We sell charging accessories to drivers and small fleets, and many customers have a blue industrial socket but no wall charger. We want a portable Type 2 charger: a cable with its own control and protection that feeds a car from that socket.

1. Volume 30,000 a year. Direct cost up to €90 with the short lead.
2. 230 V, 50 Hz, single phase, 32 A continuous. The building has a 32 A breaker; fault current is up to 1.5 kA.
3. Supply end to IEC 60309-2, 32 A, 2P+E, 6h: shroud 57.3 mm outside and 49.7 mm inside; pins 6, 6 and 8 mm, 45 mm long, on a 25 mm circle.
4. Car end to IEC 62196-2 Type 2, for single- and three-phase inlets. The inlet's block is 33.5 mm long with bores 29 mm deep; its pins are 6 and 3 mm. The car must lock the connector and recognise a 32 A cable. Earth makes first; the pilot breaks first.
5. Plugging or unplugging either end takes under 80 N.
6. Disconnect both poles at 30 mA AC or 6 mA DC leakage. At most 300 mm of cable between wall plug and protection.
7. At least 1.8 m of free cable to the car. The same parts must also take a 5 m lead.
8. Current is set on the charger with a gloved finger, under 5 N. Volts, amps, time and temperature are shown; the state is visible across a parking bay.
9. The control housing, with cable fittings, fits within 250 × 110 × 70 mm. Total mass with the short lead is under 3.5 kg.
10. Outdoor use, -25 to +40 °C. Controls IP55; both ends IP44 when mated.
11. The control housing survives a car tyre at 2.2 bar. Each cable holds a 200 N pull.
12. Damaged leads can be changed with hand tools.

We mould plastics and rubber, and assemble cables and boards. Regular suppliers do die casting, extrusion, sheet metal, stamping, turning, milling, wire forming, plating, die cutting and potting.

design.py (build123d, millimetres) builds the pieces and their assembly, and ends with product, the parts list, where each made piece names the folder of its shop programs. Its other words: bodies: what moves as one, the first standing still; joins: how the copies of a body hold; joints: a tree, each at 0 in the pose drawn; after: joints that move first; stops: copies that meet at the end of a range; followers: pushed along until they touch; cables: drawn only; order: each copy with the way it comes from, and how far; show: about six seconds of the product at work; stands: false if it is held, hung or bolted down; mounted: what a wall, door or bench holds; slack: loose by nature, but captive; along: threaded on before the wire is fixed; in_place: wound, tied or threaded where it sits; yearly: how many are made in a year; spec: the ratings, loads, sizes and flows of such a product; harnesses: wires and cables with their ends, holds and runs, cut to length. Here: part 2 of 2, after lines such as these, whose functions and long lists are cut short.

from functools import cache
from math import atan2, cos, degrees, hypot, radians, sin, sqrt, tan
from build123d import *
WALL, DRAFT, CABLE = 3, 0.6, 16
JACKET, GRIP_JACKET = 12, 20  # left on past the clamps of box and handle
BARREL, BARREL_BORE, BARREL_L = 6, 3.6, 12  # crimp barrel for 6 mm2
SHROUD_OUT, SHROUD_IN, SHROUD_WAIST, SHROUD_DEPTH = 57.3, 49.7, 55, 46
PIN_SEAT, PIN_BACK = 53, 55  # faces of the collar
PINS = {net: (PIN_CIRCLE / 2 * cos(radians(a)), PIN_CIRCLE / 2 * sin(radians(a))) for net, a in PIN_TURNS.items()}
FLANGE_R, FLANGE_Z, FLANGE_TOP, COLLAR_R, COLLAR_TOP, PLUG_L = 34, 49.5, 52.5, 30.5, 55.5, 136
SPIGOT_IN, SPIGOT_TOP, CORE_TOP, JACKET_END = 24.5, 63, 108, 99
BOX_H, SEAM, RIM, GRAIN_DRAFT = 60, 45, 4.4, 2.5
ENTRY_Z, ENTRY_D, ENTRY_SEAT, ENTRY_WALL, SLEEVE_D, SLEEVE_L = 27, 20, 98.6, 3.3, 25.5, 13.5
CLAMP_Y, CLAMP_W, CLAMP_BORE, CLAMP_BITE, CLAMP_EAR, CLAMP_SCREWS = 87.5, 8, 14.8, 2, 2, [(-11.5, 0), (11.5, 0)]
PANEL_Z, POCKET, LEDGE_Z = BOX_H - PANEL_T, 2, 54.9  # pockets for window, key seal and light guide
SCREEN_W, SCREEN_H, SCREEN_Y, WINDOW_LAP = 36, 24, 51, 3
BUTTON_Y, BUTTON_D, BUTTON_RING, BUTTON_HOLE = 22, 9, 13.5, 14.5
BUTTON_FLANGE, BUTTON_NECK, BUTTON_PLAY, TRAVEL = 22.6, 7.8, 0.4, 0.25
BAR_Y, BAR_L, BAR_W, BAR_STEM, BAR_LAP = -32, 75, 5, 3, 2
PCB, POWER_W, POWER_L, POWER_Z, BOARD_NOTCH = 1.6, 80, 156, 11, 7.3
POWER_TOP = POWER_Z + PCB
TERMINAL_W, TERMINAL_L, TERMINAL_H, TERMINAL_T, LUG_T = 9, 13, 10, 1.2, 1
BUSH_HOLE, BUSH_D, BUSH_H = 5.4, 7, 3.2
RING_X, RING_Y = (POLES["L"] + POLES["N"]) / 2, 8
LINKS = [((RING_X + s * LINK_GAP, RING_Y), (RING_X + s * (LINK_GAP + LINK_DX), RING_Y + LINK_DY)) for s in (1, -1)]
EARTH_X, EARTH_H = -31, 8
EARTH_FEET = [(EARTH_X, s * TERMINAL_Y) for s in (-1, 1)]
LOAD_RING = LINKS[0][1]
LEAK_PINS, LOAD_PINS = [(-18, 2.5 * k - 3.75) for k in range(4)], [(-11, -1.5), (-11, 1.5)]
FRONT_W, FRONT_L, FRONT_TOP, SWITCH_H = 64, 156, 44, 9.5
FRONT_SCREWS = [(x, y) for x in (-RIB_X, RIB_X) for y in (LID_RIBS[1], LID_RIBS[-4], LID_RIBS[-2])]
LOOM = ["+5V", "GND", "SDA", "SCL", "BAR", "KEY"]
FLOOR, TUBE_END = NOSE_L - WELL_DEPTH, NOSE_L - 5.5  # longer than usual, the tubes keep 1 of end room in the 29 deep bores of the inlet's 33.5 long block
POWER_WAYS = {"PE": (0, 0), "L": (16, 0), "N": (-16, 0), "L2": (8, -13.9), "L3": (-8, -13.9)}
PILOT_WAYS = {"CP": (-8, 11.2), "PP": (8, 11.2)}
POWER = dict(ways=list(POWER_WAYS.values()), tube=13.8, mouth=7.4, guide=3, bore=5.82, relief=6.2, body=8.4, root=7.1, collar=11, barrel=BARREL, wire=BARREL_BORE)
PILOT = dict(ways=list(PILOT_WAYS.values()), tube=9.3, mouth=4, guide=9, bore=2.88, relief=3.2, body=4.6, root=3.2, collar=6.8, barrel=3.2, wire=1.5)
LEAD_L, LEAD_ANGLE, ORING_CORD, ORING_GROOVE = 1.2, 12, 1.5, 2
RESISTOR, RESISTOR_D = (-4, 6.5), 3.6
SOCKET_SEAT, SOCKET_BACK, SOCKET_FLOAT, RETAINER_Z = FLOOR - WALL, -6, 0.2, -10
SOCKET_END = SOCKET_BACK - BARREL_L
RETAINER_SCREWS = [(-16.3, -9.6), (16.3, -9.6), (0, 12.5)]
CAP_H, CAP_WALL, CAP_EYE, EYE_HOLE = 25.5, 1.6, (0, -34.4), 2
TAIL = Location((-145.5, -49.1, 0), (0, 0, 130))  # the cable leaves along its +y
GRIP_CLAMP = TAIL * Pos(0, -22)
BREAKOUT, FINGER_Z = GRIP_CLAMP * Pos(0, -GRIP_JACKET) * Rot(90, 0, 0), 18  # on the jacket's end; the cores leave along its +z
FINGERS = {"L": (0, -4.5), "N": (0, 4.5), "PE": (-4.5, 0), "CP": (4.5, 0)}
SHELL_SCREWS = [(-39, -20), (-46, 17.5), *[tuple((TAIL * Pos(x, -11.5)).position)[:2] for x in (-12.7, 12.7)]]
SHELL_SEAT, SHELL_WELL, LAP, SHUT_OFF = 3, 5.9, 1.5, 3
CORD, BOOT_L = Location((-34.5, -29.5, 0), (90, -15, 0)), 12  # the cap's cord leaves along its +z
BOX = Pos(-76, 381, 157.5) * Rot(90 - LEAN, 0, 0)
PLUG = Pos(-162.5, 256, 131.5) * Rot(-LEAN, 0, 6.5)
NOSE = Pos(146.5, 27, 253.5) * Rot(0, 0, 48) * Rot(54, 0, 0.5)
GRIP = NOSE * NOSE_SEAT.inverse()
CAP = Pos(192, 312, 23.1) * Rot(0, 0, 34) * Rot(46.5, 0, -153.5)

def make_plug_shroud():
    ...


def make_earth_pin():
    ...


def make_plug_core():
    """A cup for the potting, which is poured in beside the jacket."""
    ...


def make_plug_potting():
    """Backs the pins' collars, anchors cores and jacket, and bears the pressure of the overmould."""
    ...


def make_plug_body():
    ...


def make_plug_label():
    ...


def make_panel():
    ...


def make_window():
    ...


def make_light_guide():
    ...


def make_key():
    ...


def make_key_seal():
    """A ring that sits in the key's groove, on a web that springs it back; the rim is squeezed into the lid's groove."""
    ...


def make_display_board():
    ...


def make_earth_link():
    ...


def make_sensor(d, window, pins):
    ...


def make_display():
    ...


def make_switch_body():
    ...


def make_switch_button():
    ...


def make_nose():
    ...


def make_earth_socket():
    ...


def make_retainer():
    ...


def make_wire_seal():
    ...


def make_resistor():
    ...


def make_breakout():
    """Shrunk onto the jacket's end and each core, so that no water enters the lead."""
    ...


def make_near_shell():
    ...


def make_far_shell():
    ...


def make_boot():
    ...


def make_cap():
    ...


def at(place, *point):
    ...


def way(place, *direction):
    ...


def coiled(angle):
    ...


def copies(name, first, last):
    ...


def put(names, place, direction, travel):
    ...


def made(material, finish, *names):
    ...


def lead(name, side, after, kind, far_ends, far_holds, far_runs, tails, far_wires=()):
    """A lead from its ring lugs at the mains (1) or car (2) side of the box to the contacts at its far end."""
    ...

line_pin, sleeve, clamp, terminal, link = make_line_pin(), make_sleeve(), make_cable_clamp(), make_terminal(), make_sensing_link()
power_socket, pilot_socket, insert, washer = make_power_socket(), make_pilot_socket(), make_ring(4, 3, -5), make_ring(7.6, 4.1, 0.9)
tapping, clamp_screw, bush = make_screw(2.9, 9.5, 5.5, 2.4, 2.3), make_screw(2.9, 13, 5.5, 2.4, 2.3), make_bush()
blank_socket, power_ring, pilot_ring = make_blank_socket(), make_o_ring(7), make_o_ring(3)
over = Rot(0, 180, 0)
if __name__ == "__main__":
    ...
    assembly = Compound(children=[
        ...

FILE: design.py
        BOX * Pos(RING_X, RING_Y, POWER_TOP) * make_sensor(26, 13, LEAK_PINS),  # Leakage sensor-1
        BOX * Pos(*LOAD_RING, POWER_TOP) * make_sensor(17, 5, LOAD_PINS),  # Current sensor-1
        *[BOX * Location((*a, POWER_TOP), (0, 0, degrees(atan2(b[1] - a[1], b[0] - a[0])))) * link for a, b in LINKS],  # Sensing link
        BOX * Location((*EARTH_FEET[0], POWER_TOP), (0, 0, 90)) * make_earth_link(),  # Earth link-1
        BOX * Pos(0, 0, PANEL_Z) * make_panel(),  # Panel-1
        BOX * Pos(0, SCREEN_Y, PANEL_Z - POCKET) * make_window(),  # Window-1
        BOX * Pos(0, BAR_Y, PANEL_Z) * make_light_guide(),  # Light guide-1
        BOX * Pos(0, BUTTON_Y, PANEL_Z) * make_key_seal(),  # Key seal-1
        BOX * Pos(0, BUTTON_Y) * make_key(),  # Key-1
        BOX * Pos(0, 0, FRONT_TOP - PCB) * make_display_board(),  # Display board-1
        *[BOX * Pos(x, y, FRONT_TOP - PCB) * over * tapping for x, y in FRONT_SCREWS],  # Display screw
        BOX * Pos(0, SCREEN_Y, FRONT_TOP) * make_display(),  # Display-1
        BOX * Pos(0, BUTTON_Y, FRONT_TOP) * make_switch_body(),  # Switch body-1
        BOX * Pos(0, BUTTON_Y, FRONT_TOP) * make_switch_button(),  # Switch button-1
        PLUG * make_plug_shroud(),  # Plug shroud-1
        *[PLUG * Pos(*PINS[net]) * line_pin for net in ("L", "N")],  # Line pin
        PLUG * Pos(*PINS["PE"]) * make_earth_pin(),  # Earth pin-1
        PLUG * make_plug_core(),  # Plug core-1
        PLUG * make_plug_potting(),  # Plug potting-1
        PLUG * make_plug_body(),  # Plug body-1
        PLUG * make_plug_label(),  # Plug label-1
        NOSE * make_nose(),  # Nose-1
        NOSE * make_earth_socket(),  # Earth socket-1
        *[NOSE * Pos(*way) * power_socket for way in POWER["ways"][1:3]],  # Power socket
        *[NOSE * Pos(*way) * blank_socket for way in POWER["ways"][3:]],  # Blank socket
        *[NOSE * Pos(*way) * pilot_socket for way in PILOT["ways"]],  # Pilot socket
        *[NOSE * Pos(*way, SOCKET_SEAT + ORING_GROOVE / 2) * power_ring for way in POWER["ways"]],  # Power O-ring
        *[NOSE * Pos(*way, SOCKET_SEAT + ORING_GROOVE / 2) * pilot_ring for way in PILOT["ways"]],  # Pilot O-ring
        NOSE * make_retainer(),  # Retainer-1
        *[NOSE * Pos(x, y, RETAINER_Z - WALL) * over * tapping for x, y in RETAINER_SCREWS],  # Retainer screw
        NOSE * Pos(*RESISTOR) * make_resistor(),  # Coding resistor-1
        NOSE * make_wire_seal(),  # Wire seal-1
        GRIP * BREAKOUT * make_breakout(),  # Breakout seal-1
        GRIP * make_near_shell(),  # Near shell-1
        GRIP * make_far_shell(),  # Far shell-1
        *[GRIP * Pos(x, y, -SHELL_SEAT) * over * clamp_screw for x, y in SHELL_SCREWS],  # Shell screw
        GRIP * TAIL * Rot(-90, 0, 0) * make_boot(),  # Boot-1
        CAP * make_cap(),  # Cap-1
    ])

UP, DOWN = (0, 0, 1), (0, 0, -1)
CORES = {"L": ("6 mm2 brown flex", 32), "N": ("6 mm2 blue flex", 32), "PE": ("6 mm2 green-yellow flex", 0), "CP": ("0.75 mm2 white flex", 0.012)}
COVERS = {"L": {"cover": "shrink"}, "N": {"cover": "shrink"}}  # over the tails and the barrels of their lugs
PLUG_PINS = {"L": "Line pin-1", "N": "Line pin-2", "PE": "Earth pin-1"}
SOCKETS = {"PE": "Earth socket-1", "L": "Power socket-1", "N": "Power socket-2", "CP": "Pilot socket-1", "PP": "Pilot socket-2"}
CRIMPED, IN_BOX, INTO_GRIP = {"by": "crimp", "fitted_in_place": True}, {"after": "@connector"}, way(GRIP * TAIL, 0, -1, 0)
COIL = [[-74, 323, 38], [-66, 312, 21], [-56, 296, 11], [-45, 276, 8], [-30, 235, 8], [-15, 193, 16], [1, 152, 27], [20, 113, 39], [45, 78, 51], [80, 49, 53], [101, 36, 52],
        *[coiled(angle) for angle in range(60, 1040, 10)],
        [-19, 77, 11], [6, 88, 8], [34, 93, 8], [61, 93, 17], [80, 92, 38], [84, 91, 66], [78, 91, 93]]
SWITCH = "tactile switch 6 x 6 x 9.5, surface mount, 2.6 N"

product = {
    "name": "Portable Type 2 EV charger",
    "yearly": 30000,
    "pieces": {
        **made("PC V0", "#2b2b2d plastic", "Base", "Lid", "Near shell", "Far shell", "Key"),
        **made("PA6-GF30 V0", "#2b2b2d plastic", "Nose", "Retainer", "Cable clamp"),
        **made("PA6 V0", "#1433b8 plastic", "Plug shroud"),
        **made("PA6 V0", "black plastic", "Plug core"),
        **made("cast epoxy", "black plastic", "Plug potting"),
        **made("TPU", "#161616 plastic", "Plug body", "Sleeve", "Boot"),
        **made("TPU", "#2b2b2d plastic", "Cap"),
        **made("silicone", "black rubber", "Gasket", "Wire seal"),
        **made("silicone", "white plastic", "Key seal"),
        **made("PC", "#0c0c0c plastic", "Panel"),
        **made("PC", "clear", "Window"),
        **made("PC", "#46e62a plastic", "Light guide"),
        **made("PET", "#dcdde0 plastic", "Plug label", "Rear label"),
        **made("brass C260", "nickel", "Line pin", "Earth pin"),
        **made("copper CuCr1Zr", "silver", "Earth socket", "Power socket", "Pilot socket"),
        **made("brass C360", "silver", "Blank socket"),
        **made("brass C260", "tin", "Terminal"),
        **made("copper ETP", "copper", "Sensing link", "Earth link"),
        **made("FR4", "green plastic", "Power board", "Display board"),
        **{name: {"bought": "TAPPING 2.9x9.5"} for name in ("Display screw", "Board screw", "Retainer screw")},
        **{name: {"bought": "TAPPING 2.9x13 A2", "material": "stainless steel 304", "finish": "stainless steel"} for name in ("Clamp screw", "Shell screw")},
        "Power O-ring": {"bought": "ORING 7x1.5", "material": "silicone"},
        "Pilot O-ring": {"bought": "ORING 3x1.5", "material": "silicone"},
        "Breakout seal": {"bought": "heat-shrink cable breakout, four fingers, adhesive-lined", "material": "rubber", "finish": "black rubber", "grams": 3},
        "Vent membrane": {"bought": "self-adhesive ePTFE vent 10 x 0.3 on an acrylic adhesive ring, IP67", "material": "PTFE", "finish": "black plastic", "grams": 0.02},
        "Case screw": {"bought": "ISO7045 M3x12"},  # with a nylon locking patch
        "Terminal screw": {"bought": "ISO7045 M4x8"},
        "Terminal nut": {"bought": "miniature rivet bush M4, knurled spigot 5.4 x 1.2, body 7 x 3.2", "material": "zinc steel", "finish": "zinc steel", "grams": 0.8,
                         "threads": [{"male": False, "d": 4, "pitch": 0.7, "from": [0, 0, TERMINAL_T], "to": [0, 0, -BUSH_H]}]},
        "Insert": {"bought": "INSERT M3x5"},
        "Lock washer": {"bought": "spring lock washer M4, DIN 127 B, 4.1 x 7.6 x 0.9", "material": "zinc steel", "finish": "zinc steel", "grams": 0.19},
        "Leakage sensor": {"bought": "residual current sensor 30 mA AC 6 mA DC, 5 V", "material": "PBT", "finish": "black plastic", "grams": 14},
        "Current sensor": {"bought": "current transformer 40 A 2000:1, board mount", "material": "PBT", "finish": "black plastic", "grams": 7},
        "Display": {"bought": "LCD module 1.7 inch 128 x 64, I2C, 5 V 0.15 W", "material": "glass", "finish": "#14305e plastic", "grams": 12},
        "Switch body": {"bought": SWITCH, "material": "pa6", "finish": "black plastic", "grams": 0.25},
        "Switch button": {"bought": SWITCH, "material": "pom", "finish": "grey plastic", "grams": 0.03},
        "Coding resistor": {"bought": "metal film resistor 220 ohm 0.6 W, sleeved, with two stranded tails", "material": "ceramic", "finish": "black plastic", "grams": 0.3},
    },
    # The key seal's ring moves with the key, and its web bends and returns both
    "bodies": {"charger": [], "key": ["Key-1"], "plunger": ["Switch button-1"], "cap": ["Cap-1"]},
    "joins": [
        *[[name, "Lid-1", "press"] for name in copies("Insert", 1, 6)],  # knurled and set hot
        *[[nut, terminal, "stake"] for nut, terminal in zip(copies("Terminal nut", 1, 6), copies("Terminal", 1, 6))],
        *[[name, "Lid-1", "glue"] for name in ("Panel-1", "Window-1", "Light guide-1")],
        ["Rear label-1", "Base-1", "glue"], ["Vent membrane-1", "Base-1", "glue"], ["Plug label-1", "Plug shroud-1", "glue"],
        *[[name, "Base-1", "snap"] for name in copies("Sleeve", 1, 2)],
        *[[name, "Power board-1", "solder"] for name in (*copies("Terminal", 1, 6), *copies("Sensing link", 1, 2), "Earth link-1", "Leakage sensor-1", "Current sensor-1")],
        ["Display-1", "Display board-1", "solder"], ["Switch body-1", "Display board-1", "solder"],  # the display is also taped down
        *[[name, "Plug shroud-1", "press"] for name in PLUG_PINS.values()],
        ["Plug body-1", "Plug shroud-1", "overmould"], ["Plug body-1", "Plug core-1", "overmould"],  # it also fuses to the lead's jacket
        ["Plug potting-1", "Plug shroud-1", "glue"], ["Plug potting-1", "Plug core-1", "glue"],
        ["Coding resistor-1", "Retainer-1", "glue"],
    ],
    "joints": [
        {"name": "press", "type": "slide", "on": "charger", "moves": "key", "at": at(BOX, 0, BUTTON_Y, BOX_H), "axis": way(BOX, *DOWN), "range": [0, BUTTON_PLAY + TRAVEL]},
        {"name": "click", "type": "slide", "on": "charger", "moves": "plunger", "at": at(BOX, 0, BUTTON_Y, FRONT_TOP + SWITCH_H), "axis": way(BOX, *DOWN), "range": [0, TRAVEL]},
        {"name": "dangle", "type": "ball", "on": "charger", "moves": "cap", "at": at(CAP, *CAP_EYE, CAP_H), "axis": [0, 0, 1], "slack": True},
    ],
    "stops": [{"joint": "press", "at": 0, "between": ["Key-1", "Lid-1"]}],
    "followers": [{"joint": "click", "between": ["Switch button-1", "Key-1"], "toward": -1}],
    "cables": [{"d": 1.2, "finish": "black rubber", "through": [["charger", at(GRIP * CORD, 0, 0, 2), [0.03, 0.8, -0.6]], ["cap", at(CAP, *CAP_EYE, CAP_H - 1), [0.18, 1, -0.4]]]}],
    "harnesses": [
        lead("Supply lead", 1, "Earth pin-1", "3x6 TPU flex cable",
             {"far": {"by": "strip", "at": at(PLUG, 0, 0, JACKET_END), "along": way(PLUG, *DOWN)},
              **{net: {"on": "Plug shroud-1", "after": "Plug shroud-1", "drawn": pin, **CRIMPED, "at": at(PLUG, *PINS[net], PIN_BACK + BARREL_L), "out": way(PLUG, *UP)}
                 for net, pin in PLUG_PINS.items()}},
             {"neck": {"by": "Plug body-1", "at": at(PLUG, 0, 0, PLUG_L - 4), "along": way(PLUG, *DOWN)}},
             [["sleeve", 209, [-118, 322, 333], "neck", 33, "far"]], {"L": (19, 35.3), "N": (18, 35.3), "PE": (26, 35.3)}),
        lead("Vehicle lead", 2, "Earth socket-1", "3x6+1x0.75 TPU flex cable",
             {"far": {"by": "strip", "at": at(GRIP * BREAKOUT, 0, 0, 0), "along": INTO_GRIP}, "lugCP": {"board": "Power board-1", "ref": "J7", **IN_BOX},
              **{net: {"on": "Nose-1", "after": "Nose-1", "drawn": socket, **CRIMPED, "at": at(NOSE, *(POWER_WAYS | PILOT_WAYS)[net], SOCKET_END), "out": way(NOSE, *DOWN)}
                 for net, socket in SOCKETS.items()},
              "coding": {"on": "Coding resistor-1", "by": "lead", "pitch": 1.4, "at": at(NOSE, *RESISTOR, SOCKET_END), "out": way(NOSE, *DOWN), "after": "Coding resistor-1"}},
             {"boot": {"by": "Boot-1", "at": at(GRIP * TAIL, 0, 8, 0), "along": INTO_GRIP},
              "grip": {"by": "Cable clamp-3", "at": at(GRIP * GRIP_CLAMP, 0, 0, 0), "along": INTO_GRIP},
              **{f"finger{net}": {"by": "Breakout seal-1", "at": at(GRIP * BREAKOUT, *spot, FINGER_Z), "along": INTO_GRIP} for net, spot in FINGERS.items()}},
             [{"via": ["sleeve", 2075, *COIL, "boot"], "dressed": True}, ["boot", 30, "grip", GRIP_JACKET, "far"], ["coding", 20, "PP"], ["coding", 15, "PE"]],
             {"L": (19, 19, "fingerL", 86), "N": (18, 19, "fingerN", 86), "PE": (26, 19, "fingerPE", 93), "CP": (55, 19, "fingerCP", 92)},
             # The coding resistor's slack tails are crimped into the PP barrel, and with the earth core into the PE barrel
             [["PP", "coding.1", "PP.1", "0.5 mm2 PTFE white", 0.01], ["PE", "coding.2", "PE.1", "0.5 mm2 PTFE green-yellow", 0.01]]),
        {"name": "Display loom", "after": "Gasket-1",
         "ends": {"power": {"board": "Power board-1", "ref": "J8"}, "front": {"board": "Display board-1", "ref": "J1"}},
         # Sleeved, and tied to the earth link, away from the live parts
         "holds": {"tie": {"tie": "Earth link-1", "at": at(BOX, EARTH_X, 22, POWER_TOP + EARTH_H + 3.4), "along": way(BOX, 0, -1, 0)}},
         "runs": [{"via": ["power", 52, "tie", 92, "front"], "cover": "sleeve"}],
         "wires": [[net, f"power.{k}", f"front.{k}", f"AWG26 {'red' if k == 1 else 'white'}", 0.1] for k, net in enumerate(LOOM, 1)]},
    ],
    "order": [
        {"put": ["Base-1"]},
        put("Rear label-1", BOX, DOWN, 10), put("Vent membrane-1", BOX, UP, 50),
        put("Sleeve-1", BOX, (0, 1, 0), 20), put("Sleeve-2", BOX, (0, -1, 0), 20),
        {"group": "power", "steps": [
            {"put": ["Power board-1"]},
            *[step for k in range(1, 7) for step in (
                {"group": f"terminal{k}", "steps": [{"put": [f"Terminal-{k}"]}, put(f"Terminal nut-{k}", BOX, DOWN, 15)]}, put(f"@terminal{k}", BOX, UP, 20))],
            put(["Leakage sensor-1", "Current sensor-1"], BOX, UP, 20),
            put([*copies("Sensing link", 1, 2), "Earth link-1"], BOX, UP, 25)]},
        put("@power", BOX, UP, 50), put(copies("Board screw", 1, 4), BOX, UP, 50),
        {"group": "plug", "steps": [
            {"put": list(PLUG_PINS.values())}, put("Plug shroud-1", PLUG, DOWN, 70), put("Plug core-1", PLUG, UP, 25),
            {"put": ["Plug potting-1"], "in_place": "poured"}, {"put": ["Plug body-1"], "in_place": "poured"}, put("Plug label-1", PLUG, (0, -1, 0), 20)]},
        put("@plug", PLUG, (-1, 0, 0), 40),
        # Boot, breakout, wire seal and retainer wait on the lead while the sockets are crimped; the cord's knot goes in before the far shell
        {"group": "connector", "steps": [
            {"put": [*SOCKETS.values(), *copies("Blank socket", 1, 2)]},
            put(copies("Power O-ring", 1, 5) + copies("Pilot O-ring", 1, 2), NOSE, UP, 35), put("Nose-1", NOSE, UP, 60),
            put("Retainer-1", NOSE, DOWN, 30), put(copies("Retainer screw", 1, 3), NOSE, DOWN, 30),
            put("Coding resistor-1", NOSE, DOWN, 25), put("Wire seal-1", NOSE, DOWN, 15),
            put("Near shell-1", GRIP, UP, 45), put(["Breakout seal-1", "Boot-1"], GRIP, DOWN, 30),
            put("Cable clamp-3", GRIP, DOWN, 30), put(copies("Clamp screw", 5, 6), GRIP, DOWN, 30),
            put("Far shell-1", GRIP, DOWN, 45), put(copies("Shell screw", 1, 4), GRIP, DOWN, 45)]},
        put("@connector", NOSE, UP, 40), put("Cap-1", CAP, DOWN, 30),
        put(copies("Cable clamp", 1, 2), BOX, UP, 30), put(copies("Clamp screw", 1, 4), BOX, UP, 30),
        put(copies("Lock washer", 1, 6), BOX, UP, 30), put(copies("Terminal screw", 1, 6), BOX, UP, 35),
        put("Gasket-1", BOX, UP, 15),
        {"group": "front", "steps": [
            {"put": ["Lid-1"]}, put(copies("Insert", 1, 6), BOX, DOWN, 15),
            put(["Window-1", "Light guide-1", "Key seal-1"], BOX, UP, 15), put("Panel-1", BOX, UP, 15), put("Key-1", BOX, DOWN, 25),
            {"group": "screen", "steps": [{"put": ["Display board-1"]}, put("Display-1", BOX, UP, 15), put(["Switch body-1", "Switch button-1"], BOX, UP, 15)]},
            put("@screen", BOX, DOWN, 25), put(copies("Display screw", 1, 6), BOX, DOWN, 20)]},
        put("@front", BOX, UP, 45), put(copies("Case screw", 1, 6), BOX, DOWN, 60),
    ],
    "show": [{"move": {"dangle.turn": 25}, "seconds": 1}, {"move": {"dangle.turn": 0}, "seconds": 1}, {"move": {"press": BUTTON_PLAY + TRAVEL}, "seconds": 0.5},
             {"move": {"press": 0}, "seconds": 0.5}, {"light": True, "seconds": 3}],
    "stands": False,
    "mounted": ["Plug shroud-1", "Nose-1"],
    # IP55 is the box's; plug and connector are IP44 when mated. The building's 32 A breaker clears the 1.5 kA
    # The box loses 5.2 W in contacts and copper, and 2.3 W in its supply, with the relays held at half voltage
    "spec": {"volts": 230, "amps": 32, "hz": 50, "ka": 1.5, "watts_lost": 7.5, "ip": 55,
             "loads": [{"on": "Cable clamp-2", "newtons": 200, "way": list(DOWN), "at": at(BOX, 0, -CLAMP_Y, ENTRY_Z + CABLE / 2 - CLAMP_BITE)}],
             "mates": [["Plug shroud-1", "CEE 32 3 plug", at(PLUG, 0, 0, SHROUD_DEPTH), way(PLUG, *DOWN)],
                       ["Nose-1", "type 2 female", at(NOSE, 0, 0, TUBE_END), way(NOSE, *UP)]]},
}
